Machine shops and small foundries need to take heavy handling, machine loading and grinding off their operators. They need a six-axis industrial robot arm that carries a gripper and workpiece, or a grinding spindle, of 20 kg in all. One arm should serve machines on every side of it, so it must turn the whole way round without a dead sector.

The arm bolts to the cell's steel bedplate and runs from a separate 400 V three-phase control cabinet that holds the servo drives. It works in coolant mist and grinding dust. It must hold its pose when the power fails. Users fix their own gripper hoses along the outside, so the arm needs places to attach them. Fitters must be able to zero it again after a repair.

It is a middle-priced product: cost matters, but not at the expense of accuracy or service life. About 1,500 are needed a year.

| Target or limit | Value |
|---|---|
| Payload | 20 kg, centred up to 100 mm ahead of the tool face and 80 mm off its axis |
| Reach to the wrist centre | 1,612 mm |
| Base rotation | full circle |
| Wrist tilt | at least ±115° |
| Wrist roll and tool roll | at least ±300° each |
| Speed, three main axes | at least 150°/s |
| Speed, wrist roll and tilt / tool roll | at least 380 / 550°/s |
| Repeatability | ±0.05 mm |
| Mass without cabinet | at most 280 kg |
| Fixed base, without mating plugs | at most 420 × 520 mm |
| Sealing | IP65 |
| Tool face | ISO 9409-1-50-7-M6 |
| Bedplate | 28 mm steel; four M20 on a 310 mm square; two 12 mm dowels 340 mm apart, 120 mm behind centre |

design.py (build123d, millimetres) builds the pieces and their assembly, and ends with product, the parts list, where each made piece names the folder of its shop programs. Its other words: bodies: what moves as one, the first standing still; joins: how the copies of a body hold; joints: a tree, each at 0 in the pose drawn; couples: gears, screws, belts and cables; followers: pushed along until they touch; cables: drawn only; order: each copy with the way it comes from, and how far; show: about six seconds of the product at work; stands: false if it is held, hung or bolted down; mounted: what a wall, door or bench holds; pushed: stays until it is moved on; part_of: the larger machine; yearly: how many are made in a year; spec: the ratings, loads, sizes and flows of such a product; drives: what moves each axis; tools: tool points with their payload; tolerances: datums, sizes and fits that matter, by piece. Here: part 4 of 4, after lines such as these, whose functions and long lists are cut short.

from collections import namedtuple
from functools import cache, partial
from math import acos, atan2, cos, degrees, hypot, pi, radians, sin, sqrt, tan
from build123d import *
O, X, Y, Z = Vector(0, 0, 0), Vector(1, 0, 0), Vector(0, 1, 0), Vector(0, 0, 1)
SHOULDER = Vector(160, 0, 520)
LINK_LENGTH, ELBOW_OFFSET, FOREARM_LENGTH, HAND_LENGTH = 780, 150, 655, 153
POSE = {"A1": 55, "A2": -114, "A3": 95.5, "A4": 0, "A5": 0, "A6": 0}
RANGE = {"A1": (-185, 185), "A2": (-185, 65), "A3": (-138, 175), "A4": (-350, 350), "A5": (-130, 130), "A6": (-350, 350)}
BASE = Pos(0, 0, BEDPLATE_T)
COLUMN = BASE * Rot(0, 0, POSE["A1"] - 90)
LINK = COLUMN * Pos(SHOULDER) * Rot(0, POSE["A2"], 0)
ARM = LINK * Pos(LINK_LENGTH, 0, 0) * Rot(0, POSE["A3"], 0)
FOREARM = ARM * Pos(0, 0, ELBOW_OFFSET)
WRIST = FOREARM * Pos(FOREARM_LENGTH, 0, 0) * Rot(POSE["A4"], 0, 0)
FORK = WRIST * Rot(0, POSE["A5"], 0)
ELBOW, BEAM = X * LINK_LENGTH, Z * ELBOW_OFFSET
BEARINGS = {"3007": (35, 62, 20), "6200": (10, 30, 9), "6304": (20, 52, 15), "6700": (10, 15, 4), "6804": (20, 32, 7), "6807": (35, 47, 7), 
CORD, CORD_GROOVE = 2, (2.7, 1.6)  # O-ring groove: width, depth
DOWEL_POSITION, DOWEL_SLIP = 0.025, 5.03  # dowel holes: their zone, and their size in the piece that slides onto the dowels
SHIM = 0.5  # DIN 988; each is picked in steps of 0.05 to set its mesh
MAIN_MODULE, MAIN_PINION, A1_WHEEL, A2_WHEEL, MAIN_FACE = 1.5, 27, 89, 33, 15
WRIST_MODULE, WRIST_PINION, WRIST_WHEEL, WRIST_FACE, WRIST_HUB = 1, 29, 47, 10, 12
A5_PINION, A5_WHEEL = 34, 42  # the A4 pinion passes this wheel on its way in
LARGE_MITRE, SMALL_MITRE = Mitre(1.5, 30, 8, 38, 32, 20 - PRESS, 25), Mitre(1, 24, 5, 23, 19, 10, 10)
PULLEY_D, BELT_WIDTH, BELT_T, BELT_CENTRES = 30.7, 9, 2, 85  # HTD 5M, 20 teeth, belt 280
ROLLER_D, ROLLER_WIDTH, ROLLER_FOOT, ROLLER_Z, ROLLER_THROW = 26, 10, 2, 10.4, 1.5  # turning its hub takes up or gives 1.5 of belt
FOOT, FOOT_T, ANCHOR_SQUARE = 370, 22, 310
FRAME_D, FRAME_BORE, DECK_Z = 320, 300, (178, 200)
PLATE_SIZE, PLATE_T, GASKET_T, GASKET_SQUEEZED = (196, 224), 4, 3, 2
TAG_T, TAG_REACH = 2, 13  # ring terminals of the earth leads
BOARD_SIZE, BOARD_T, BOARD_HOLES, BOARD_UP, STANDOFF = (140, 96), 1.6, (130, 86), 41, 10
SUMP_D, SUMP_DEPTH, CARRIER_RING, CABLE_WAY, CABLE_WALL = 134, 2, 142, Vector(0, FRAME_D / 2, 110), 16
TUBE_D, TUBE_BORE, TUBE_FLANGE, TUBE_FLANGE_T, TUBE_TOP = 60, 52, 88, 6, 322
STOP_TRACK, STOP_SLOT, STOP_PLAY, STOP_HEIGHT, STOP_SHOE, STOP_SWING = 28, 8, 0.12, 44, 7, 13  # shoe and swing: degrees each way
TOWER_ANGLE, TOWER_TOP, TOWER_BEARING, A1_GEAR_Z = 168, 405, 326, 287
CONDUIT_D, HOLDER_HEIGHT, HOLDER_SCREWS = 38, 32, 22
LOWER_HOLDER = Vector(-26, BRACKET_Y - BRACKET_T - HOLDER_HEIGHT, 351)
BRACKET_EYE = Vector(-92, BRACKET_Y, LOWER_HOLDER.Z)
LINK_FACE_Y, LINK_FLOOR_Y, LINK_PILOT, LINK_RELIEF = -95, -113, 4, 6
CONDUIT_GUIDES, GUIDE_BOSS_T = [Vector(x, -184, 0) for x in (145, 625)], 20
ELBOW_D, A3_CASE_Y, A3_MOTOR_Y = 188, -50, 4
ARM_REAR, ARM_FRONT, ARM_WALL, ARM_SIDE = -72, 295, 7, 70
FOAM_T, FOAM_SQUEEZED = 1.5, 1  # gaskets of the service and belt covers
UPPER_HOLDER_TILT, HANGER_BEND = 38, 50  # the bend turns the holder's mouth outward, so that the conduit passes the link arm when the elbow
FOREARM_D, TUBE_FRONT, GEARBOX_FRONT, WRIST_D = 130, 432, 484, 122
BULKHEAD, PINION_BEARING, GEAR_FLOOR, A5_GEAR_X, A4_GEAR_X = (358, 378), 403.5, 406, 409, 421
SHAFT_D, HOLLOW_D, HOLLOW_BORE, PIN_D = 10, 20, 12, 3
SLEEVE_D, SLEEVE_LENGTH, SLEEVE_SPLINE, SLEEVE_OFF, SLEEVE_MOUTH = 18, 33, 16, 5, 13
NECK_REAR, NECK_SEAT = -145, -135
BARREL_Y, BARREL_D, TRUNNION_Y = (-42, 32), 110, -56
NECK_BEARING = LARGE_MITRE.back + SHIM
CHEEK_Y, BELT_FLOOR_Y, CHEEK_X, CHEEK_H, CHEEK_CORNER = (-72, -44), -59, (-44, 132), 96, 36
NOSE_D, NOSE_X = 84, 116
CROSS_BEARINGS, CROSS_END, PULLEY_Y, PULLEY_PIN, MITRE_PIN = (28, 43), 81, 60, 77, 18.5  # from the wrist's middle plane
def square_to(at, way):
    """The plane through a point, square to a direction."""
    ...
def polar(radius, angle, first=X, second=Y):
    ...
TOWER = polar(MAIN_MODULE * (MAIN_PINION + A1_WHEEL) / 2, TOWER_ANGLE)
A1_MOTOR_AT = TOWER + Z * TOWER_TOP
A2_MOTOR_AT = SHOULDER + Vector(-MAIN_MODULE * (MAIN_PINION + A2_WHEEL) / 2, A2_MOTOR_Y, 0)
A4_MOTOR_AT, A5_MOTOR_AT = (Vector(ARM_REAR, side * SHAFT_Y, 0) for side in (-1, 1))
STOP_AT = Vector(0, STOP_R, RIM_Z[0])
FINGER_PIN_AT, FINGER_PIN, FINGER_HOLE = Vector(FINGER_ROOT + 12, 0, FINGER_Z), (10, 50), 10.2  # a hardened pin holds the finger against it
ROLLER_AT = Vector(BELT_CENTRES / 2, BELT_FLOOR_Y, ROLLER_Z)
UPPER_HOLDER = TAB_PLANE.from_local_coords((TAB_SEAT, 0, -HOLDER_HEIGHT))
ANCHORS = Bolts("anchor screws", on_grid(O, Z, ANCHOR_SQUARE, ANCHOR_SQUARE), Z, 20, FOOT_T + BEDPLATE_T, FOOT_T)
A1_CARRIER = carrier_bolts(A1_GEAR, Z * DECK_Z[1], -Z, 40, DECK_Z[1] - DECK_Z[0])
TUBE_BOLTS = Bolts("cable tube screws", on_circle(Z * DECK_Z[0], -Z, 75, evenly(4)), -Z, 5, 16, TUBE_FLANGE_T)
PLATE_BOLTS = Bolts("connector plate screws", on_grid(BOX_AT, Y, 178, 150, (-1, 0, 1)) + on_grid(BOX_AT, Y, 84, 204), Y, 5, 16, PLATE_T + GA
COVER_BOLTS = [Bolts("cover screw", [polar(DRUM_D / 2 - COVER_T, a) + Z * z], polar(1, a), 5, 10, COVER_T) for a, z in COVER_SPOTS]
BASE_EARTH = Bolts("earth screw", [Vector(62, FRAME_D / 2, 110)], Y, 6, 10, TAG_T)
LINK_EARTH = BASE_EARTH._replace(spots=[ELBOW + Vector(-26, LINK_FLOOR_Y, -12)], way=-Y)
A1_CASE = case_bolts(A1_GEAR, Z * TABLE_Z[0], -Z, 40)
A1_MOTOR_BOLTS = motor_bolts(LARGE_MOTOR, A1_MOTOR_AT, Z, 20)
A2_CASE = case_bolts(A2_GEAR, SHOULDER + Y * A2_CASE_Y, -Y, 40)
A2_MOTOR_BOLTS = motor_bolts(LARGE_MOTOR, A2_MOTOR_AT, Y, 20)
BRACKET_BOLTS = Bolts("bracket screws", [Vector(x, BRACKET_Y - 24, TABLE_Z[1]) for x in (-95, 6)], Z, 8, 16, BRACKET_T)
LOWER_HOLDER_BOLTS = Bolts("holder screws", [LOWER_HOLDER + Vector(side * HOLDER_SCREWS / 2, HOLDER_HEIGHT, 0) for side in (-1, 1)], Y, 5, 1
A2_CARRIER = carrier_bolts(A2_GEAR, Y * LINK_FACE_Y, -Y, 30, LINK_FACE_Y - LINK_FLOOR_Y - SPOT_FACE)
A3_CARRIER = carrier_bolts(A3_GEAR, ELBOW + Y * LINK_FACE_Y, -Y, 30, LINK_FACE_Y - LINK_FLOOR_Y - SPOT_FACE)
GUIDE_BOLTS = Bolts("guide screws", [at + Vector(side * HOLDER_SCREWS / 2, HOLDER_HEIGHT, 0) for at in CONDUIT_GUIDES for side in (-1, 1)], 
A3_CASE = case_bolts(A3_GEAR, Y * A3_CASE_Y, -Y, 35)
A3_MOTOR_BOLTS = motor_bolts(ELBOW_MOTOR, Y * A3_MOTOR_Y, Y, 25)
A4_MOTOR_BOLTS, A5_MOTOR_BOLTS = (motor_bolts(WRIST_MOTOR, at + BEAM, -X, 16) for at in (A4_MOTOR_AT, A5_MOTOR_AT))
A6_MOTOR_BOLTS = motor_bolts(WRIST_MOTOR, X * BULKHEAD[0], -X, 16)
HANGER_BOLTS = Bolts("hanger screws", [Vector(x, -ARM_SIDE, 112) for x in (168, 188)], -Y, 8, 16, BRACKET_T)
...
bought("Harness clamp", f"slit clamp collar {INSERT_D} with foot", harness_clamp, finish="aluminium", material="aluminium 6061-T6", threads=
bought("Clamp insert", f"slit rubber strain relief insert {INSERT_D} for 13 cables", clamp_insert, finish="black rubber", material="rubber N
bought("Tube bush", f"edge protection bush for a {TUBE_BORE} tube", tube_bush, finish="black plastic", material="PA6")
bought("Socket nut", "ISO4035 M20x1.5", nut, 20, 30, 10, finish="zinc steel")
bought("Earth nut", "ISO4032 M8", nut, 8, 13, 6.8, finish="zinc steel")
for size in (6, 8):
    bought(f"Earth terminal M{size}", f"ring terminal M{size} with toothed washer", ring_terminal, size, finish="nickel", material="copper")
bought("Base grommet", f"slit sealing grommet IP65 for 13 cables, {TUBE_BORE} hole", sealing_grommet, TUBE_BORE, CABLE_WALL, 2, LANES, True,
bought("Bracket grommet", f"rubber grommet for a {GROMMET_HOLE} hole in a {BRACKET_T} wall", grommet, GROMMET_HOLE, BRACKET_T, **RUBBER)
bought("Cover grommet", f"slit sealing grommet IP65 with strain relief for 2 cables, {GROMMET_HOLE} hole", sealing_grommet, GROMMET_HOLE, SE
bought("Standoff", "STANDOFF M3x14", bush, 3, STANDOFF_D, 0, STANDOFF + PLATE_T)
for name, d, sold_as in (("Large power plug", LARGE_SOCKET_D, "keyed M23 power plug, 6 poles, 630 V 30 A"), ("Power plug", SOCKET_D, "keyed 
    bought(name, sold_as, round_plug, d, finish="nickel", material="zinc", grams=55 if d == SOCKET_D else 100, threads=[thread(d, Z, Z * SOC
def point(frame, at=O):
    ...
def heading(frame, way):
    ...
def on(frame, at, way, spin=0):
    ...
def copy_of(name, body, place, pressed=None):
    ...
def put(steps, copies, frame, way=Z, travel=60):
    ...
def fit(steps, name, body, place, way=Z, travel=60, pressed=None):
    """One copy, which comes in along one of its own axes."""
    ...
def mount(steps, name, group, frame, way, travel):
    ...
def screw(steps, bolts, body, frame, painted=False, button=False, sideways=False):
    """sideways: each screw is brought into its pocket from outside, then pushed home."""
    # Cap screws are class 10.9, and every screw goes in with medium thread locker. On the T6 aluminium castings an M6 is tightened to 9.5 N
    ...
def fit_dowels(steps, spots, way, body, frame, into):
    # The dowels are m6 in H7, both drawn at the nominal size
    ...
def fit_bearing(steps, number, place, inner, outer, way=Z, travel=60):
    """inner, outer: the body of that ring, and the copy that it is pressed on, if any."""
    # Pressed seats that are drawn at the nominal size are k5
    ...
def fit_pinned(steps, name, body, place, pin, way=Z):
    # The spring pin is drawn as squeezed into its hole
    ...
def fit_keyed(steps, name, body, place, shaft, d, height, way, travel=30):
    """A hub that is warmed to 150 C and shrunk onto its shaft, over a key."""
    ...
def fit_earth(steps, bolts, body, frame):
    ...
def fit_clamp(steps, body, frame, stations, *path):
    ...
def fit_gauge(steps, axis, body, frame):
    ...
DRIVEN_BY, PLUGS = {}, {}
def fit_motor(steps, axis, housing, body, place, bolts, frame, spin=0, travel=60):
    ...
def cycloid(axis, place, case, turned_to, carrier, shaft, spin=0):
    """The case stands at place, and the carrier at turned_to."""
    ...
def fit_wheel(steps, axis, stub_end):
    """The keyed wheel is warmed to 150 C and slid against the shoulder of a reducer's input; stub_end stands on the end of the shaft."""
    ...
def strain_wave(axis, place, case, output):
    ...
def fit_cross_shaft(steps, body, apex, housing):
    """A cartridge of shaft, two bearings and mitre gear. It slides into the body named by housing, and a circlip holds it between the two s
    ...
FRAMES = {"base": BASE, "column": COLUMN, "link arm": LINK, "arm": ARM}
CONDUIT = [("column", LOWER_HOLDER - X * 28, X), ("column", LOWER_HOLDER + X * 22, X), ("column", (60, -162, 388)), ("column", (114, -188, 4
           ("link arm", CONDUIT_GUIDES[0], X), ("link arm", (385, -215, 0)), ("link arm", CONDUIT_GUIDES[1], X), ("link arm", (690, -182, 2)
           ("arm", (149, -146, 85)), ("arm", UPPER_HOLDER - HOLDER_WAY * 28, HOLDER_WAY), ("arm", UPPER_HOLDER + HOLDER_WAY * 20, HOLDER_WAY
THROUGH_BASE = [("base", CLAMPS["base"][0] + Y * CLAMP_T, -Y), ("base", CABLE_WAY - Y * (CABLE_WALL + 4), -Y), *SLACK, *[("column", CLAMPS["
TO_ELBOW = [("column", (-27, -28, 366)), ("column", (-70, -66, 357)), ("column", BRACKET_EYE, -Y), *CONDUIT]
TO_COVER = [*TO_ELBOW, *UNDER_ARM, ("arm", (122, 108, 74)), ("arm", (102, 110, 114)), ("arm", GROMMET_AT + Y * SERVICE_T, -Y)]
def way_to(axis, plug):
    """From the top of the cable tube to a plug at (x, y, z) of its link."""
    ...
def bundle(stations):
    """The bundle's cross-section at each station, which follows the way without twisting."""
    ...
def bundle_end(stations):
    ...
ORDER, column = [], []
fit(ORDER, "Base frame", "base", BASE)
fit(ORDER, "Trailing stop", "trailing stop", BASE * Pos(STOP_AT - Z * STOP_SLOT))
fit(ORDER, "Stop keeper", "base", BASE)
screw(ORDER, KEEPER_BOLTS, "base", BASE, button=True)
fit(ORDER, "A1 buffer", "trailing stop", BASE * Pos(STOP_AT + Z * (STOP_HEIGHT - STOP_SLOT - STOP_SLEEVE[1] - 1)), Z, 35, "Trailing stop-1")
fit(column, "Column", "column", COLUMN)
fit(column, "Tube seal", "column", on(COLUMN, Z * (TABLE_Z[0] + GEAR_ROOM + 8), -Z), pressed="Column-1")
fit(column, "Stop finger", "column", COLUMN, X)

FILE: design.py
fit(column, "Finger pin", "column", on(COLUMN, FINGER_PIN_AT - Y * FINGER_PIN[1] / 2, Y), pressed="Column-1")
fit_clamp(column, "column", COLUMN, THROUGH_BASE[:-1], Z * 8, polar(220, 225))
a1_gear = cycloid("A1", COLUMN * Pos(0, 0, DECK_Z[1]), "column", BASE * Pos(0, 0, DECK_Z[1]), "base", "A1 input", TOWER_ANGLE)
fit_wheel(a1_gear, "A1", on(COLUMN, Z * (A1_GEAR_Z + MAIN_FACE), Z, TOWER_ANGLE))
fit(a1_gear, "Carrier O-ring", "base", BASE * Pos(0, 0, DECK_Z[1] + CORD_GROOVE[1] / 2), -Z, 10)
mount(column, "A1 reducer", a1_gear, BASE, -Z, 60)
screw(column, A1_CASE, "column", COLUMN)
mount(ORDER, "column", column, BASE, Z, 120)
screw(ORDER, A1_CARRIER, "base", BASE)
fit(ORDER, "Tube O-ring", "base", BASE * Pos(0, 0, DECK_Z[0] + CORD_GROOVE[1] / 2), -Z, 10)
cable_tube = []
fit(cable_tube, "Cable tube", "base", BASE * Pos(0, 0, DECK_Z[0] - TUBE_FLANGE_T))
for z, way in ((DECK_Z[0] - TUBE_FLANGE_T, Z), (TUBE_TOP, -Z)):
    fit(cable_tube, "Tube bush", "base", on(BASE, Z * z, way), -Z, 20, "Cable tube-1")
mount(ORDER, "cable tube", cable_tube, BASE, -Z, 150)
screw(ORDER, TUBE_BOLTS, "base", BASE)
pinion = []
fit(pinion, "A1 pinion shaft", "A1 rotor", on(COLUMN, TOWER + Z * A1_GEAR_Z, Z, TOWER_ANGLE))
fit_bearing(pinion, "3007", on(COLUMN, TOWER + Z * TOWER_BEARING, Z), ("A1 rotor", "A1 pinion shaft-1"), ("column", None), Z, 90)
fit(pinion, "Shaft circlip", "A1 rotor", on(COLUMN, TOWER + Z * (A1_GEAR_Z + A1_CLIP), Z))
mount(ORDER, "A1 pinion", pinion, BASE, Z, 130)
fit(ORDER, "Circlip 62", "column", on(COLUMN, TOWER + Z * (TOWER_BEARING + BEARINGS["3007"][2]), Z), Z, 70)
fit(ORDER, "Pinion seal", "column", on(COLUMN, A1_MOTOR_AT - Z * 10, -Z), -Z, pressed="Column-1")
fit_motor(ORDER, "A1", "Large motor housing", "column", on(COLUMN, A1_MOTOR_AT, -Z, -90), A1_MOTOR_BOLTS, COLUMN, 90 - TOWER_ANGLE)

# Shoulder and link arm
a2_place = on(COLUMN, SHOULDER + Y * LINK_FACE_Y, Y)
a2_gear = cycloid("A2", a2_place, "column", on(LINK, Y * LINK_FACE_Y, Y), "link arm", "A2 input")
fit_wheel(a2_gear, "A2", a2_place * Pos(0, 0, A2_STUB_END))
mount(ORDER, "A2 reducer", a2_gear, COLUMN, -Y, 160)
screw(ORDER, A2_CASE, "column", COLUMN, painted=True)
fit_motor(ORDER, "A2", "Large motor housing", "column", on(COLUMN, A2_MOTOR_AT, -Y, 180), A2_MOTOR_BOLTS, COLUMN)
for at, way in A2_BUFFERS:
    fit(ORDER, "A2 buffer", "column", on(COLUMN, at, way), Z, 12)
for at, way in LARGE_PLUGS:
    fit(ORDER, "Large oil plug", "column", on(COLUMN, at, way), Z, 14)
fit_gauge(ORDER, "A1", "column", COLUMN)
bracket = []
fit(bracket, "Conduit bracket", "column", COLUMN)
fit(bracket, "Bracket grommet", "column", on(COLUMN, BRACKET_EYE, -Y), Z, 10)
fit(bracket, "Conduit holder", "column", COLUMN * Pos(LOWER_HOLDER), -Y)
screw(bracket, LOWER_HOLDER_BOLTS, "column", COLUMN)
mount(ORDER, "lower holder", bracket, COLUMN, Z, 40)
screw(ORDER, BRACKET_BOLTS, "column", COLUMN)
link = []
fit(link, "Link arm", "link arm", LINK)
for at, window in zip(CONDUIT_GUIDES, (O, ELBOW)):
    link.append({"put": [copy_of("Conduit guide", "link arm", LINK * Pos(at))], "path": [heading(LINK, move) for move in (X * (window.X - at.X), Y * -100)]})
screw(link, GUIDE_BOLTS, "link arm", LINK)
fit_gauge(link, "A2", "link arm", LINK)
mount(ORDER, "link arm", link, LINK, -Y, 60)
screw(ORDER, A2_CARRIER, "link arm", LINK, painted=True)

# Elbow
elbow = cycloid("A3", on(ARM, Y * LINK_FACE_Y, Y), "arm", on(LINK, ELBOW + Y * LINK_FACE_Y, Y), "link arm", "A3 rotor")
fit(elbow, "Arm housing", "arm", ARM, Y, 120)
screw(elbow, A3_CASE, "arm", ARM, painted=True)
for at, way in A3_BUFFERS:
    fit(elbow, "A3 buffer", "arm", on(ARM, at, way), Z, 12)
for at, way in SMALL_PLUGS:
    fit(elbow, "Small oil plug", "arm", on(ARM, at, way), Z, 12)
fit_gauge(elbow, "A3", "arm", ARM)
hanger = []
fit(hanger, "Conduit hanger", "arm", ARM)
fit(hanger, "Conduit holder", "arm", ARM * Pos(UPPER_HOLDER) * Rot(0, UPPER_HOLDER_TILT, 0) * Rot(0, 0, HANGER_BEND), -Y)
screw(hanger, UPPER_HOLDER_BOLTS, "arm", ARM)
mount(elbow, "upper holder", hanger, ARM, -Y, 60)
screw(elbow, HANGER_BOLTS, "arm", ARM)
mount(ORDER, "elbow", elbow, ARM, Y, 60)
screw(ORDER, A3_CARRIER, "link arm", LINK, painted=True)
fit_earth(ORDER, LINK_EARTH, "link arm", LINK)
fit_motor(ORDER, "A3", "Elbow motor housing", "arm", on(ARM, Y * A3_MOTOR_Y, -Y), A3_MOTOR_BOLTS, ARM)

# Wrist, on the bench
wrist, shafts, inner, fork, tube = [], [], [], [], []
NECK_AXIS = on(WRIST, O, -X)
REAR_CROSS, FRONT_CROSS = on(WRIST, O, -Y, 180 / SMALL_MITRE.teeth), on(FORK, X * BELT_CENTRES, -Y, 180 / SMALL_MITRE.teeth)
fit(wrist, "Wrist body", "wrist", WRIST)
JOINS.append([fit(wrist, "Rating plate", "wrist", WRIST, -Y, 10), "Wrist body-1", "glue"])
for at, way in BARREL_PLUGS:
    fit(wrist, "Grease plug", "wrist", on(WRIST, at, way), Z, 14)
rear_mitre = fit_cross_shaft(wrist, "rear cross shaft", REAR_CROSS, "wrist")
HOLLOW = on(FOREARM, X * HOLLOW_REAR, X)
fit(shafts, "Hollow shaft", "A5 shaft", HOLLOW)
fit(shafts, "Retaining ring", "A5 shaft", on(HOLLOW, Z * HOLLOW_CLIP, -Z), -Z)
fit_bearing(shafts, "6304", NECK_AXIS * Pos(0, 0, NECK_BEARING), ("A5 shaft", None), ("wrist", None), -Z)
fit(shafts, "Gear shim", "A5 shaft", NECK_AXIS * Pos(0, 0, LARGE_MITRE.back), -Z)
a5_pinion = fit_keyed(shafts, "Large mitre gear", "A5 shaft", NECK_AXIS, "Hollow shaft-1", HOLLOW_D, MITRE_KEY, -Z)
for x, way in ((HOLLOW_REAR + 4, -X), (HOLLOW_REAR + HOLLOW_LENGTH - 4, X)):
    fit_bearing(shafts, "6700", on(FOREARM, X * x, way), ("A6 rotor", None), ("A5 shaft", "Hollow shaft-1"))
fit(inner, "Inner shaft", "A6 rotor", on(FOREARM, X * (BULKHEAD[0] + SHAFT_START), X))
a6_pinion = fit_pinned(inner, "Small mitre gear", "A6 rotor", NECK_AXIS, MITRE_PIN, -Z)
for k in range(2):  # shims behind the gear and ahead of the sleeve hold the inner shaft between its two bearings, without end play
    fit(inner, "Shaft shim", "A6 rotor", NECK_AXIS * Pos(0, 0, SMALL_MITRE.back + 2 * SHIM * k), Z, 270)
mount(shafts, "inner shaft", inner, WRIST, X, 290)
mount(wrist, "wrist shafts", shafts, WRIST, -X, 160)
fit(wrist, "Circlip 52", "wrist", NECK_AXIS * Pos(0, 0, NECK_BEARING + BEARINGS["6304"][2]), Z, 240)
mount(wrist, "A4 reducer", strain_wave("A4", FOREARM * Location(A4_AT), "arm", "wrist"), WRIST, -X, 160)
screw(wrist, A4_OUTPUT, "wrist", WRIST, painted=True, sideways=Vector.normalized)
fit_keyed(wrist, "A4 wheel", "A4 input", on(FOREARM, X * A4_GEAR_X, X), "A4 wave generator-1", A4_STUB_D, PINION_PIN, -Z, 80)
fit(wrist, "Retaining ring", "A5 shaft", HOLLOW * Pos(0, 0, HOLLOW_GROOVES[1]), -Z)
fit_keyed(wrist, "A5 wheel", "A5 shaft", on(HOLLOW, Z * A5_WHEEL_END, -Z), "Hollow shaft-1", HOLLOW_D, A5_WHEEL_LENGTH / 2, Z, 60)
fit(wrist, "Retaining ring", "A5 shaft", HOLLOW * Pos(0, 0, HOLLOW_GROOVES[0]), -Z)
fit_bearing(wrist, "6804", on(HOLLOW, Z * HOLLOW_GROOVES[0], -Z), ("A5 shaft", "Hollow shaft-1"), ("arm", None))  # it floats in the forearm tube
fit(wrist, "Gear housing", "arm", FOREARM, -X, 120)
screw(wrist, A4_CASE, "arm", FOREARM, painted=True, sideways=Vector.normalized)
fit(wrist, "Small oil plug", "arm", on(FOREARM, *A4_PLUG), Z, 12)
fit(wrist, "Shaft shim", "A6 rotor", on(HOLLOW, O, -Z))
fit_pinned(wrist, "Coupling sleeve", "A6 rotor", on(FOREARM, X * (BULKHEAD[0] + SLEEVE_OFF), X), SLEEVE_PIN - SLEEVE_OFF, -Z)
a5_gear = strain_wave("A5", WRIST * Location(A5_AT), "wrist", "fork")
PLACES["A5 wave generator"][0] *= Rot(0, 0, A5_SPIN)
fit(a5_gear, "Gear shim", "A5 input", on(WRIST, Y * LARGE_MITRE.back, Y), -Z)
a5_mitre = fit_keyed(a5_gear, "Large mitre gear", "A5 input", on(WRIST, O, Y, A5_SPIN), "A5 wave generator-1", HOLLOW_D, MITRE_KEY, -Z)
mount(wrist, "A5 reducer", a5_gear, WRIST, Y, 40)
screw(wrist, A5_CASE, "wrist", WRIST)
fit_bearing(wrist, "6908", on(WRIST, Y * CHEEK_Y[1], -Y), ("wrist", "Wrist body-1"), ("fork", None))
fit(fork, "Tilt housing", "fork", FORK)
for at, way in BRIDGE_PLUGS:
    fit(fork, "Grease plug", "fork", on(FORK, at, way), Z, 14)
for at, way in A5_BUFFERS:
    fit(fork, "A5 buffer", "fork", on(FORK, at, way), Z, 12)
front_mitre = fit_cross_shaft(fork, "front cross shaft", FRONT_CROSS, "fork")
a6_gear = strain_wave("A6", FORK * Location(A6_AT), "fork", "flange")
a6_mitre = fit_pinned(a6_gear, "Small mitre gear", "A6 input", on(FORK, X * BELT_CENTRES, X), MITRE_PIN, -Z)
mount(fork, "A6 reducer", a6_gear, FORK, X, 50)
screw(fork, A6_CASE, "fork", FORK, painted=True)
fit_dowels(fork, BRIDGE_DOWELS, Y, "fork", FORK, "Tilt housing-1")
mount(wrist, "fork", fork, FORK, -Y, 160)
fit(wrist, "Tilt cheek", "fork", FORK, Y)
screw(wrist, A5_OUTPUT, "fork", FORK)
screw(wrist, BRIDGE_BOLTS, "fork", FORK)
for body, apex in (("rear cross shaft", REAR_CROSS), ("front cross shaft", FRONT_CROSS)):
    fit_pinned(wrist, "A6 pulley", body, apex * Pos(0, 0, PULLEY_Y), PULLEY_PIN - PULLEY_Y)
wrist.append({"put": [copy_of("A6 belt", "fork", on(FORK, (0, -PULLEY_Y - 1.5, 0), -Y))], "in_place": "wound"})  # until the roller is in, it has 10 of slack and passes over the flanges
put(wrist, [copy_of("Tension hub", "fork", on(FORK, ROLLER_AT, -Y)), copy_of("Tension roller", "tension roller", on(FORK, ROLLER_AT - Y * ROLLER_FOOT, -Y))], FORK, -Y, 30)
screw(wrist, ROLLER_BOLT, "fork", FORK)
fit(wrist, "Cover gasket", "fork", FORK, -Y)
for name, bolts, gasket in (("Belt cover", BELT_COVER_BOLTS, FOAM_SQUEEZED), ("Gear cover", FAR_COVER_BOLTS, 0)):
    fit(wrist, name, "fork", FORK * Pos(Y * bolts.spots[0].Y + bolts.way * gasket) * Rot(90 + 90 * bolts.way.Y, 0, 0), -Y)
    screw(wrist, bolts._replace(grip=bolts.grip + gasket), "fork", FORK)
fit(wrist, "Tool flange", "flange", FORK * Location(FLANGE_AT))
screw(wrist, FLANGE_BOLTS, "flange", FORK * Location(FLANGE_AT))
fit_gauge(wrist, "A4", "wrist", WRIST)
fit_gauge(wrist, "A5", "fork", FORK)
fit(tube, "Forearm tube", "arm", FOREARM)
ROTOR_SPIN = {"A4": 7 * 360 / WRIST_PINION, "A5": 90}  # the pinions' pins go in from the middle of the tube
ROTORS = {axis: on(FOREARM, Y * at.Y, X, ROTOR_SPIN[axis]) for axis, at in (("A4", A4_MOTOR_AT), ("A5", A5_MOTOR_AT))}

for axis, x, way, pin in (("A4", PINION_BEARING + PINION_LENGTH, -Z, PINION_PIN), ("A5", PINION_BEARING, Z, A5_TEETH_FROM + PINION_PIN)):
    body, drive = f"{axis} rotor", []
    shaft = fit(drive, "Connecting shaft", body, ROTORS[axis] * Pos(0, 0, ARM_REAR + SHAFT_START))
    fit_bearing(drive, "6900", on(ROTORS[axis], Z * PINION_BEARING, -Z), (body, shaft), ("arm", None), -Z)
    mount(tube, f"{axis} connecting shaft", drive, FOREARM, X, 520)
    fit(tube, "Circlip 22", "arm", ROTORS[axis] * Pos(0, 0, PINION_BEARING))
    fit_pinned(tube, f"{axis} pinion", body, on(ROTORS[axis], Z * x, way), pin, way)
fit_dowels(tube, GEARBOX_DOWELS, X, "arm", FOREARM, "Forearm tube-1")
fit_dowels(tube, FOREARM_DOWELS, -X, "arm", FOREARM, "Forearm tube-1")
for at, way in FOREARM_PLUGS:
    fit(tube, "Grease plug", "arm", on(FOREARM, at, way), Z, 12)
mount(wrist, "forearm tube", tube, FOREARM, -X, 100)
screw(wrist, GEARBOX_BOLTS, "arm", FOREARM, painted=True, sideways=Vector.normalized)
fit_motor(wrist, "A6", "A6 motor housing", "arm", on(FOREARM, X * BULKHEAD[0], X), A6_MOTOR_BOLTS, FOREARM, travel=470)
for axis, rotor in ROTORS.items():
    fit_pinned(wrist, "Coupling sleeve", f"{axis} rotor", rotor * Pos(0, 0, ARM_REAR + SLEEVE_OFF), SLEEVE_PIN - SLEEVE_OFF, -Z)
mount(ORDER, "wrist", wrist, FOREARM, X, 400)
screw(ORDER, FOREARM_BOLTS, "arm", FOREARM, painted=True, sideways=Vector.normalized)
for axis, at, bolts in (("A4", A4_MOTOR_AT, A4_MOTOR_BOLTS), ("A5", A5_MOTOR_AT, A5_MOTOR_BOLTS)):
    fit_motor(ORDER, axis, "Wrist motor housing", "arm", on(FOREARM, at, X, -90), bolts, ARM, 90 + ROTOR_SPIN[axis])
fit(ORDER, "Service gasket", "arm", ARM, Y)
fit(ORDER, "Service cover", "arm", ARM, Y)
screw(ORDER, SERVICE_BOLTS, "arm", ARM, button=True)
fit(ORDER, "Cover grommet", "arm", bundle_end([*THROUGH_BASE, *TO_COVER]), -Z, 25, "Service cover-1")

# Junction box and base cover
plate = []
fit(plate, "Connector plate", "base", BASE)
put(plate, [copy_of("Standoff", "base", on(BASE, at + Y * (STANDOFF + PLATE_T), -Y), "Connector plate-1") for at in BOARD_BOLTS.spots], BASE, Y, 20)
fit(plate, "Resolver board", "base", on(BASE, BOARD_AT, -Y))
screw(plate, BOARD_BOLTS, "base", BASE)
for name, at in (("Motor socket X30", POWER_SOCKET), ("Data socket X31", DATA_SOCKET), ("Earth stud", EARTH_STUD)):
    fit(plate, name, "base", on(BASE, at, Y))
screw(plate, POWER_BOLTS, "base", BASE)
fit(plate, "Socket nut", "base", on(BASE, DATA_SOCKET - Y * PLATE_T, -Y), Z, 20)
fit(plate, "Earth terminal M8", "base", on(BASE, EARTH_STUD - Y * PLATE_T, -Y, 180), Z, 20)
fit(plate, "Earth nut", "base", on(BASE, EARTH_STUD - Y * (PLATE_T + TAG_T), -Y), Z, 20)
fit(ORDER, "Drain plug", "base", on(BASE, *DRAIN), Z, 12)
fit(ORDER, "Base grommet", "base", on(BASE, CABLE_WAY, -Y), -Z, 25, "Base frame-1")
fit_clamp(ORDER, "base", BASE, THROUGH_BASE[:1], Y * 100)
fit_earth(ORDER, BASE_EARTH, "base", BASE)
fit(ORDER, "Plate gasket", "base", BASE, Y)
mount(ORDER, "connector plate", plate, BASE, Y, 60)
screw(ORDER, PLATE_BOLTS, "base", BASE)
ORDER.append({"put": [copy_of("Base cover", "base", BASE)], "in_place": "opened"})  # the rolled band is sprung open and laid round the frame
for bolts in COVER_BOLTS:
    screw(ORDER, bolts, "base", BASE, button=True)
ORDER += [{"put": [copy_of("Anchor screw", "base", BASE * Pos(at + Z * FOOT_T))], "path": [list(Z * 80), list(at)]} for at in ANCHORS.spots]


# ---------------------------------------------------------------- Harness
# Rails: the cabinet's six servo drives (400 V three-phase; 26 A peak on A1 and A2, 12 A on A3, 4 A on A4 to A6) and its brake outputs (24 V, 3.5 A in all) reach X30.
#        A1 and A2 have its 40 A contacts, 2.5 mm2 cores and 30 A plugs; the others its 16 A contacts and 20 A plugs.
#        Its 24 V, 0.3 A supply for the resolver board, and the data pair, reach X31. A 16 mm2 earth lead goes to the stud.
# Earth: leads run from the stud to X30, the base frame and the link arm; column and arm are earthed by their motors' flanges.
# Each motor: one power cable from X30 (three phases, earth, two brake cores) to its power plug;
#        one resolver cable from header J1 to J6 of the board (twisted pairs for excitation, sine, cosine and winding temperature, and a screen) to its resolver plug.
# The cabinet's breakers and the drives' current limits guard the motors, and a winding sensor that runs hot stops its drive.
# The stop buttons are on the cabinet and the pendant: they cut the drives and the brakes' 24 V, so that the springs close all six brakes.
def cable(d, stations, lane=O, finish="black rubber"):
    """lane: the cable's place in the bundle, which it keeps between its two ends."""
    through = [[body, list(plane.from_local_coords(lane if 0 < k < len(stations) - 1 else O)), list(plane.z_dir)] for k, (body, plane) in enumerate(bundle(stations))]
    return {"d": d, "finish": finish, "through": through}


def on_board(at):
    return square_to(BOARD_AT, -Y).from_local_coords(at)


EARTH_WAYS = [[("base", (30, 216, 74)), ("base", POWER_SOCKET + Vector(34, -16, -10), Y)],
              [("base", BASE_EARTH.spots[0] + Vector(-TAG_REACH, TAG_T, 0), -Y)],
              [*THROUGH_BASE, *TO_ELBOW[:-7], ("link arm", (700, -164, -10)), ("link arm", LINK_EARTH.spots[0] - Vector(TAG_REACH, TAG_T, 0), Y)]]  # its outlet from the conduit isn't drawn
CABLES = [cable(CONDUIT_D, CONDUIT, finish="black plastic"),
          cable(6, [("base", DATA_SOCKET - Y * 16, -Y), ("base", (DATA_SOCKET.X, 192, 150), Z), ("base", on_board(DATA_HEADER), Y)]),
          *[cable(EARTH_LEAD, [("base", EARTH_STUD - Vector(TAG_REACH, PLATE_T + TAG_T, 0), -Y), *way], finish="green plastic") for way in EARTH_WAYS]]
for k, axis in enumerate(POWER_CABLE):
    starts = (POWER_SOCKET + Vector(18 * (k % 3) - 12, -16, 7 - 14 * (k // 3)), on_board(HEADERS[k]))
    for d, start, lane, (body, place) in zip((POWER_CABLE[axis], RESOLVER_CABLE), starts, LANES[axis], PLUGS[axis]):
        socket = FRAMES[body].inverse() * place
        plug = Vector(point(socket, Z * PLUG_LENGTH))
        CABLES.append(cable(d, [("base", start, -Y), *THROUGH_BASE, *way_to(axis, plug), (body, plug, Vector(heading(socket, -Z)))], lane))


def placed(name):
    shape = SHAPES[name]()
    return [place * shape for place in PLACES[name]]


if __name__ == "__main__":
    assembly = Compound(children=[
        *placed("Base frame"),  # Base frame
        *placed("Base cover"),  # Base cover
        *placed("Connector plate"),  # Connector plate
        *placed("Plate gasket"),  # Plate gasket
        *placed("Resolver board"),  # Resolver board
        *placed("Cable tube"),  # Cable tube
        *placed("Trailing stop"),  # Trailing stop
        *placed("Stop keeper"),  # Stop keeper
        *placed("Stop finger"),  # Stop finger
        *placed("Column"),  # Column
        *placed("Conduit bracket"),  # Conduit bracket
        *placed("Link arm"),  # Link arm
        *placed("Arm housing"),  # Arm housing
        *placed("Conduit hanger"),  # Conduit hanger
        *placed("Service cover"),  # Service cover
        *placed("Service gasket"),  # Service gasket
        *placed("Forearm tube"),  # Forearm tube
        *placed("Gear housing"),  # Gear housing
        *placed("Wrist body"),  # Wrist body
        *placed("Tilt housing"),  # Tilt housing
        *placed("Tilt cheek"),  # Tilt cheek
        *placed("Belt cover"),  # Belt cover
        *placed("Cover gasket"),  # Cover gasket
        *placed("Rating plate"),  # Rating plate
        *placed("Gear cover"),  # Gear cover
        *placed("A1 pinion shaft"),  # A1 pinion shaft
        *placed("A1 wheel"),  # A1 wheel
        *placed("A2 pinion"),  # A2 pinion
        *placed("A2 wheel"),  # A2 wheel
        *placed("A4 pinion"),  # A4 pinion
        *placed("A4 wheel"),  # A4 wheel
        *placed("A5 pinion"),  # A5 pinion
        *placed("A5 wheel"),  # A5 wheel
        *placed("Coupling sleeve"),  # Coupling sleeve
        *placed("Connecting shaft"),  # Connecting shaft
        *placed("Inner shaft"),  # Inner shaft
        *placed("Hollow shaft"),  # Hollow shaft
        *placed("Cross shaft"),  # Cross shaft
        *placed("Tool flange"),  # Tool flange
        *placed("Gauge cartridge"),  # Gauge cartridge
        *placed("Feeler pin"),  # Feeler pin
        *placed("Long feeler pin"),  # Long feeler pin
        *placed("Feeler spring"),  # Feeler spring
        *placed("Large motor housing"),  # Large motor housing
        *placed("Elbow motor housing"),  # Elbow motor housing
        *placed("Wrist motor housing"),  # Wrist motor housing
        *placed("A6 motor housing"),  # A6 motor housing
        *placed("Large motor stator"),  # Large motor stator
        *placed("Large motor rotor"),  # Large motor rotor
        *placed("Large motor brake"),  # Large motor brake
        *placed("Large motor resolver"),  # Large motor resolver
        *placed("Large motor bearing inner ring"),  # Large motor bearing inner ring
        *placed("Large motor bearing outer ring"),  # Large motor bearing outer ring
        *placed("Large motor seal"),  # Large motor seal
        *placed("Large motor O-ring"),  # Large motor O-ring
        *placed("Elbow motor stator"),  # Elbow motor stator
        *placed("Elbow motor rotor"),  # Elbow motor rotor
        *placed("Elbow motor brake"),  # Elbow motor brake
        *placed("Elbow motor resolver"),  # Elbow motor resolver
        *placed("Elbow motor bearing inner ring"),  # Elbow motor bearing inner ring
        *placed("Elbow motor bearing outer ring"),  # Elbow motor bearing outer ring
        *placed("Elbow motor seal"),  # Elbow motor seal
        *placed("Elbow motor O-ring"),  # Elbow motor O-ring
        *placed("Wrist motor stator"),  # Wrist motor stator
        *placed("Wrist motor rotor"),  # Wrist motor rotor
        *placed("Wrist motor brake"),  # Wrist motor brake
        *placed("Wrist motor resolver"),  # Wrist motor resolver
        *placed("Wrist motor bearing inner ring"),  # Wrist motor bearing inner ring
        *placed("Wrist motor bearing outer ring"),  # Wrist motor bearing outer ring
        *placed("Wrist motor seal"),  # Wrist motor seal
        *placed("Wrist motor O-ring"),  # Wrist motor O-ring
        *placed("A1 reducer case"),  # A1 reducer case
        *placed("A1 reducer carrier"),  # A1 reducer carrier
        *placed("A1 reducer disc"),  # A1 reducer disc
        *placed("A1 reducer crank"),  # A1 reducer crank
        *placed("A1 reducer input"),  # A1 reducer input
        *placed("A1 reducer seal"),  # A1 reducer seal
        *placed("A1 main bearing inner ring"),  # A1 main bearing inner ring
        *placed("A1 main bearing outer ring"),  # A1 main bearing outer ring
        *placed("A1 case O-ring"),  # A1 case O-ring
        *placed("A2 reducer case"),  # A2 reducer case
        *placed("A2 reducer carrier"),  # A2 reducer carrier
        *placed("A2 reducer disc"),  # A2 reducer disc
        *placed("A2 reducer crank"),  # A2 reducer crank
        *placed("A2 reducer input"),  # A2 reducer input
        *placed("A2 reducer seal"),  # A2 reducer seal
        *placed("A2 main bearing inner ring"),  # A2 main bearing inner ring
        *placed("A2 main bearing outer ring"),  # A2 main bearing outer ring
        *placed("A2 case O-ring"),  # A2 case O-ring
        *placed("A3 reducer case"),  # A3 reducer case
        *placed("A3 reducer carrier"),  # A3 reducer carrier
        *placed("A3 reducer disc"),  # A3 reducer disc
        *placed("A3 reducer crank"),  # A3 reducer crank
        *placed("A3 reducer input"),  # A3 reducer input
        *placed("A3 reducer seal"),  # A3 reducer seal
        *placed("A3 main bearing inner ring"),  # A3 main bearing inner ring
        *placed("A3 main bearing outer ring"),  # A3 main bearing outer ring
        *placed("A3 case O-ring"),  # A3 case O-ring
        *placed("Carrier O-ring"),  # Carrier O-ring
        *placed("Tube O-ring"),  # Tube O-ring
        *placed("A4 circular spline"),  # A4 circular spline
        *placed("A4 flexspline"),  # A4 flexspline
        *placed("A4 wave generator"),  # A4 wave generator
        *placed("A4 crossed rollers"),  # A4 crossed rollers
        *placed("A4 input bearing inner ring"),  # A4 input bearing inner ring
        *placed("A4 input bearing outer ring"),  # A4 input bearing outer ring
        *placed("A4 case O-ring"),  # A4 case O-ring
        *placed("A5 circular spline"),  # A5 circular spline
        *placed("A5 flexspline"),  # A5 flexspline
        *placed("A5 wave generator"),  # A5 wave generator
        *placed("A5 crossed rollers"),  # A5 crossed rollers
        *placed("A5 input bearing inner ring"),  # A5 input bearing inner ring
        *placed("A5 input bearing outer ring"),  # A5 input bearing outer ring
        *placed("A5 case O-ring"),  # A5 case O-ring
        *placed("A6 circular spline"),  # A6 circular spline
        *placed("A6 flexspline"),  # A6 flexspline
        *placed("A6 wave generator"),  # A6 wave generator
        *placed("A6 crossed rollers"),  # A6 crossed rollers
        *placed("A6 input bearing inner ring"),  # A6 input bearing inner ring
        *placed("A6 input bearing outer ring"),  # A6 input bearing outer ring
        *placed("A6 case O-ring"),  # A6 case O-ring
        *placed("Bearing 3007 inner ring"),  # Bearing 3007 inner ring
        *placed("Bearing 3007 outer ring"),  # Bearing 3007 outer ring
        *placed("Bearing 6200 inner ring"),  # Bearing 6200 inner ring
        *placed("Bearing 6200 outer ring"),  # Bearing 6200 outer ring
        *placed("Bearing 6304 inner ring"),  # Bearing 6304 inner ring
        *placed("Bearing 6304 outer ring"),  # Bearing 6304 outer ring
        *placed("Bearing 6700 inner ring"),  # Bearing 6700 inner ring
        *placed("Bearing 6700 outer ring"),  # Bearing 6700 outer ring
        *placed("Bearing 6804 inner ring"),  # Bearing 6804 inner ring
        *placed("Bearing 6804 outer ring"),  # Bearing 6804 outer ring
        *placed("Bearing 6900 inner ring"),  # Bearing 6900 inner ring
        *placed("Bearing 6900 outer ring"),  # Bearing 6900 outer ring
        *placed("Bearing 6908 inner ring"),  # Bearing 6908 inner ring
        *placed("Bearing 6908 outer ring"),  # Bearing 6908 outer ring
        *placed("Circlip 22"),  # Circlip 22
        *placed("Circlip 30"),  # Circlip 30
        *placed("Circlip 52"),  # Circlip 52
        *placed("Circlip 62"),  # Circlip 62
        *placed("Shaft circlip"),  # Shaft circlip
        *placed("Retaining ring"),  # Retaining ring
        *placed("Tube seal"),  # Tube seal
        *placed("Pinion seal"),  # Pinion seal
        *placed("Large mitre gear"),  # Large mitre gear
        *placed("Small mitre gear"),  # Small mitre gear
        *placed("A6 pulley"),  # A6 pulley
        *placed("A6 belt"),  # A6 belt
        *placed("Tension hub"),  # Tension hub
        *placed("Tension roller"),  # Tension roller
        *placed("Gear shim"),  # Gear shim
        *placed("Bearing shim"),  # Bearing shim
        *placed("Shaft shim"),  # Shaft shim
        *placed("Key"),  # Key
        *placed("Spring pin"),  # Spring pin
        *placed("Small key"),  # Small key
        *placed("Feeler clip"),  # Feeler clip
        *placed("Finger pin"),  # Finger pin
        *placed("Anchor screw"),  # Anchor screw
        *placed("Dowel"),  # Dowel
        *placed("End washer"),  # End washer
        *placed("Large oil plug"),  # Large oil plug
        *placed("Small oil plug"),  # Small oil plug
        *placed("Drain plug"),  # Drain plug

        *placed("Grease plug"),  # Grease plug
        *placed("A1 buffer"),  # A1 buffer
        *placed("A2 buffer"),  # A2 buffer
        *placed("A3 buffer"),  # A3 buffer
        *placed("A5 buffer"),  # A5 buffer
        *placed("Conduit holder"),  # Conduit holder
        *placed("Conduit guide"),  # Conduit guide
        *placed("Motor socket X30"),  # Motor socket X30
        *placed("Data socket X31"),  # Data socket X31
        *placed("Earth stud"),  # Earth stud
        *placed("Harness clamp"),  # Harness clamp
        *placed("Clamp insert"),  # Clamp insert
        *placed("Tube bush"),  # Tube bush
        *placed("Socket nut"),  # Socket nut
        *placed("Earth nut"),  # Earth nut
        *placed("Earth terminal M6"),  # Earth terminal M6
        *placed("Earth terminal M8"),  # Earth terminal M8
        *placed("Base grommet"),  # Base grommet
        *placed("Bracket grommet"),  # Bracket grommet
        *placed("Cover grommet"),  # Cover grommet
        *placed("Standoff"),  # Standoff
        *placed("Large power plug"),  # Large power plug
        *placed("Power plug"),  # Power plug
        *placed("Resolver plug"),  # Resolver plug
        *placed("Button screw M6x12"),  # Button screw M6x12
        *placed("Cap screw M5x20"),  # Cap screw M5x20
        *placed("Cap screw M6x20"),  # Cap screw M6x20
        *placed("Cap screw M10x40"),  # Cap screw M10x40
        *placed("Cap screw M12x40"),  # Cap screw M12x40
        *placed("Cap screw M5x16"),  # Cap screw M5x16
        *placed("Cap screw M8x20"),  # Cap screw M8x20
        *placed("Painted screw M8x40"),  # Painted screw M8x40
        *placed("Cap screw M6x16"),  # Cap screw M6x16
        *placed("Cap screw M5x12"),  # Cap screw M5x12
        *placed("Cap screw M8x16"),  # Cap screw M8x16
        *placed("Cap screw M5x25"),  # Cap screw M5x25
        *placed("Painted screw M8x30"),  # Painted screw M8x30
        *placed("Painted screw M8x35"),  # Painted screw M8x35
        *placed("Cap screw M6x10"),  # Cap screw M6x10
        *placed("Cap screw M8x25"),  # Cap screw M8x25
        *placed("Painted screw M6x16"),  # Painted screw M6x16
        *placed("Cap screw M4x30"),  # Cap screw M4x30
        *placed("Painted screw M4x30"),  # Painted screw M4x30
        *placed("Cap screw M4x12"),  # Cap screw M4x12
        *placed("Painted screw M6x20"),  # Painted screw M6x20
        *placed("Cap screw M4x16"),  # Cap screw M4x16
        *placed("Button screw M5x12"),  # Button screw M5x12
        *placed("Cap screw M3x6"),  # Cap screw M3x6
        *placed("Cap screw M4x8"),  # Cap screw M4x8
        *placed("Button screw M5x10"),  # Button screw M5x10
    ])


def hinge(name, parent, body, frame, way, at=O):
    joint = {"name": name, "type": "hinge", "on": parent, "moves": body, "at": point(frame, at), "axis": heading(frame, way)}
    return joint | {"range": [end - POSE[name] for end in RANGE[name]]} if name in RANGE else joint


def shaft_hinge(body, parent, frame, way, at=O):
    return hinge(body, parent, body, frame, way, at)


def geared(follows, drive, ratio, follower, driver, **more):
    return {"follows": follows, "drive": drive, "ratio": ratio, "between": [follower, driver], **more}


def dowel_limits(spots, into):
    return [{"at": list(at + into * 4), "size": "H7", "position": DOWEL_POSITION} for at in spots]


RATINGS = {"A1": (1150, 2900, 200), "A2": (1400, 3600, 175), "A3": (580, 1450, 190), "A4": (72, 127, 430), "A5": (72, 127, 430), "A6": (33, 73, 630)}  # N m rated and peak, degrees a second

product = {
    "name": "Six-axis industrial robot, 20 kg",
    "yearly": 1500,
    "pieces": PIECES,
    "bodies": BODIES,
    "joins": JOINS,
    "joints": [
        hinge("A1", "base", "column", COLUMN, Z), hinge("A2", "column", "link arm", LINK, Y, Y * LINK_FACE_Y), hinge("A3", "link arm", "arm", ARM, Y, Y * LINK_FACE_Y),
        hinge("A4", "arm", "wrist", WRIST, X, X * NECK_REAR), hinge("A5", "wrist", "fork", FORK, Y), hinge("A6", "fork", "flange", FORK, X, X * HAND_LENGTH),
        shaft_hinge("A1 input", "column", COLUMN, Z, Z * A1_GEAR_Z), shaft_hinge("A1 rotor", "column", COLUMN, Z, A1_MOTOR_AT),
        shaft_hinge("A2 input", "column", COLUMN, Y, SHOULDER), shaft_hinge("A2 rotor", "column", COLUMN, Y, A2_MOTOR_AT),
        shaft_hinge("A3 rotor", "arm", ARM, Y),
        shaft_hinge("A4 input", "arm", FOREARM, X, X * GEARBOX_FRONT), shaft_hinge("A4 rotor", "arm", FOREARM, X, A4_MOTOR_AT),
        shaft_hinge("A5 input", "wrist", WRIST, Y, Y * BARREL_Y[1]), shaft_hinge("A5 shaft", "wrist", WRIST, X, -X * LARGE_MITRE.back), shaft_hinge("A5 rotor", "arm", FOREARM, X, A5_MOTOR_AT),
        shaft_hinge("A6 input", "fork", FORK, X, X * NOSE_X), shaft_hinge("front cross shaft", "fork", FRONT_CROSS, Z, Z * CROSS_BEARINGS[1]),
        shaft_hinge("rear cross shaft", "wrist", REAR_CROSS, Z, Z * CROSS_BEARINGS[1]), shaft_hinge("A6 rotor", "wrist", FOREARM, X, X * BULKHEAD[0]),
        shaft_hinge("tension roller", "fork", FORK, -Y, ROLLER_AT - Y * (ROLLER_FOOT + ROLLER_WIDTH / 2)),
        shaft_hinge("trailing stop", "base", BASE, Z, Z * STOP_AT.Z) | {"range": [-STOP_SWING, STOP_SWING]}],
    # The shafts of A5 and A6 are hinged on the wrist, so their ratios hold while the axes before them stand still
    "couples": [
        geared("A1 input", "A1", -CYCLOIDS["A1"][1], "A1 reducer input-1", "A1 reducer case-1", unit=True),
        geared("A1 rotor", "A1 input", -A1_WHEEL / MAIN_PINION, "A1 pinion shaft-1", "A1 wheel-1"),
        geared("A2 input", "A2", CYCLOIDS["A2"][1], "A2 reducer input-1", "A2 reducer carrier-1", unit=True),
        geared("A2 rotor", "A2 input", -A2_WHEEL / MAIN_PINION, "A2 pinion-1", "A2 wheel-1"),
        geared("A3 rotor", "A3", -CYCLOIDS["A3"][1], "A3 reducer input-1", "A3 reducer case-1", unit=True),
        *[geared(f"{axis} input", axis, -WAVE_RATIO, f"{axis} wave generator-1", f"{axis} flexspline-1", unit=True) for axis in WAVES],
        geared("A4 rotor", "A4 input", -WRIST_WHEEL / WRIST_PINION, "A4 pinion-1", "A4 wheel-1"),
        geared("A5 shaft", "A5 input", 1, a5_pinion, a5_mitre),
        geared("A5 rotor", "A5 shaft", -A5_WHEEL / A5_PINION, "A5 pinion-1", "A5 wheel-1"),
        geared("front cross shaft", "A6 input", -1, front_mitre, a6_mitre),
        {"follows": "rear cross shaft", "drive": "front cross shaft", "between": ["A6 pulley-1", "A6 pulley-2"], "belt": "A6 belt-1"},
        {"follows": "tension roller", "drive": "front cross shaft", "between": ["Tension roller-1", "A6 pulley-2"], "belt": "A6 belt-1", "crossed": True},
        geared("A6 rotor", "rear cross shaft", 1, a6_pinion, rear_mitre)],
    "followers": [{"joint": "trailing stop", "between": ["A1 buffer-1", "Stop finger-1"], "pushed": True}],
    # The A6 motor makes up for A5 as well as for A4
    "drives": [{"joint": axis, "by": DRIVEN_BY[axis], "rated": rated, "peak": peak, "speed": speed, "brake": True} | {"A5": {"with": "A4"}, "A6": {"with": "A4"}}.get(axis, {}) for axis, (rated, peak, speed) in RATINGS.items()],
    "tools": [{"on": "Tool flange-1", "at": point(FORK, X * HAND_LENGTH), "payload_kg": 20}],
    "tolerances": {
        "Arm housing": {"features": dowel_limits([at + BEAM for at in FOREARM_DOWELS], -X)},
        "Forearm tube": {"features": dowel_limits(FOREARM_DOWELS, X) + dowel_limits(GEARBOX_DOWELS, -X)},
        "Gear housing": {"features": dowel_limits(GEARBOX_DOWELS, X)},
        "Tilt housing": {"features": dowel_limits(BRIDGE_DOWELS, -Y)},
        "Tilt cheek": {"features": dowel_limits(BRIDGE_DOWELS, Y)}},
    "cables": CABLES,
    "order": ORDER,
    "show": [
        {"move": {"A1": 35, "A2": 55, "A3": -5, "A5": 58}, "seconds": 1.4},
        {"move": {"A1": 35, "A2": 25, "A3": -10, "A5": 90, "A6": 90}, "seconds": 0.8},
        {"move": {"A1": -155, "A2": 25, "A3": -20, "A4": 180, "A5": 40, "A6": -90}, "seconds": 1.8},
        {"move": {"A1": -155, "A2": 60, "A3": -25, "A4": 180, "A5": -73, "A6": -270}, "seconds": 1},
        {"move": {"A1": 0, "A2": 0, "A3": 0, "A4": 0, "A5": 0, "A6": 0}, "seconds": 1.6}],
    "stands": False,
    "mounted": ["Base frame-1"],
    "part_of": "robot cell",
    # IP65: motors, gear rooms, junction box, arm and belt room have their seals. Machined flanges are closed with liquid sealant, which isn't drawn
    "spec": {"grams": 250000, "volts": 400, "ip": 65, "mates": [["Tool flange-1", "PCD 50"]]},
}
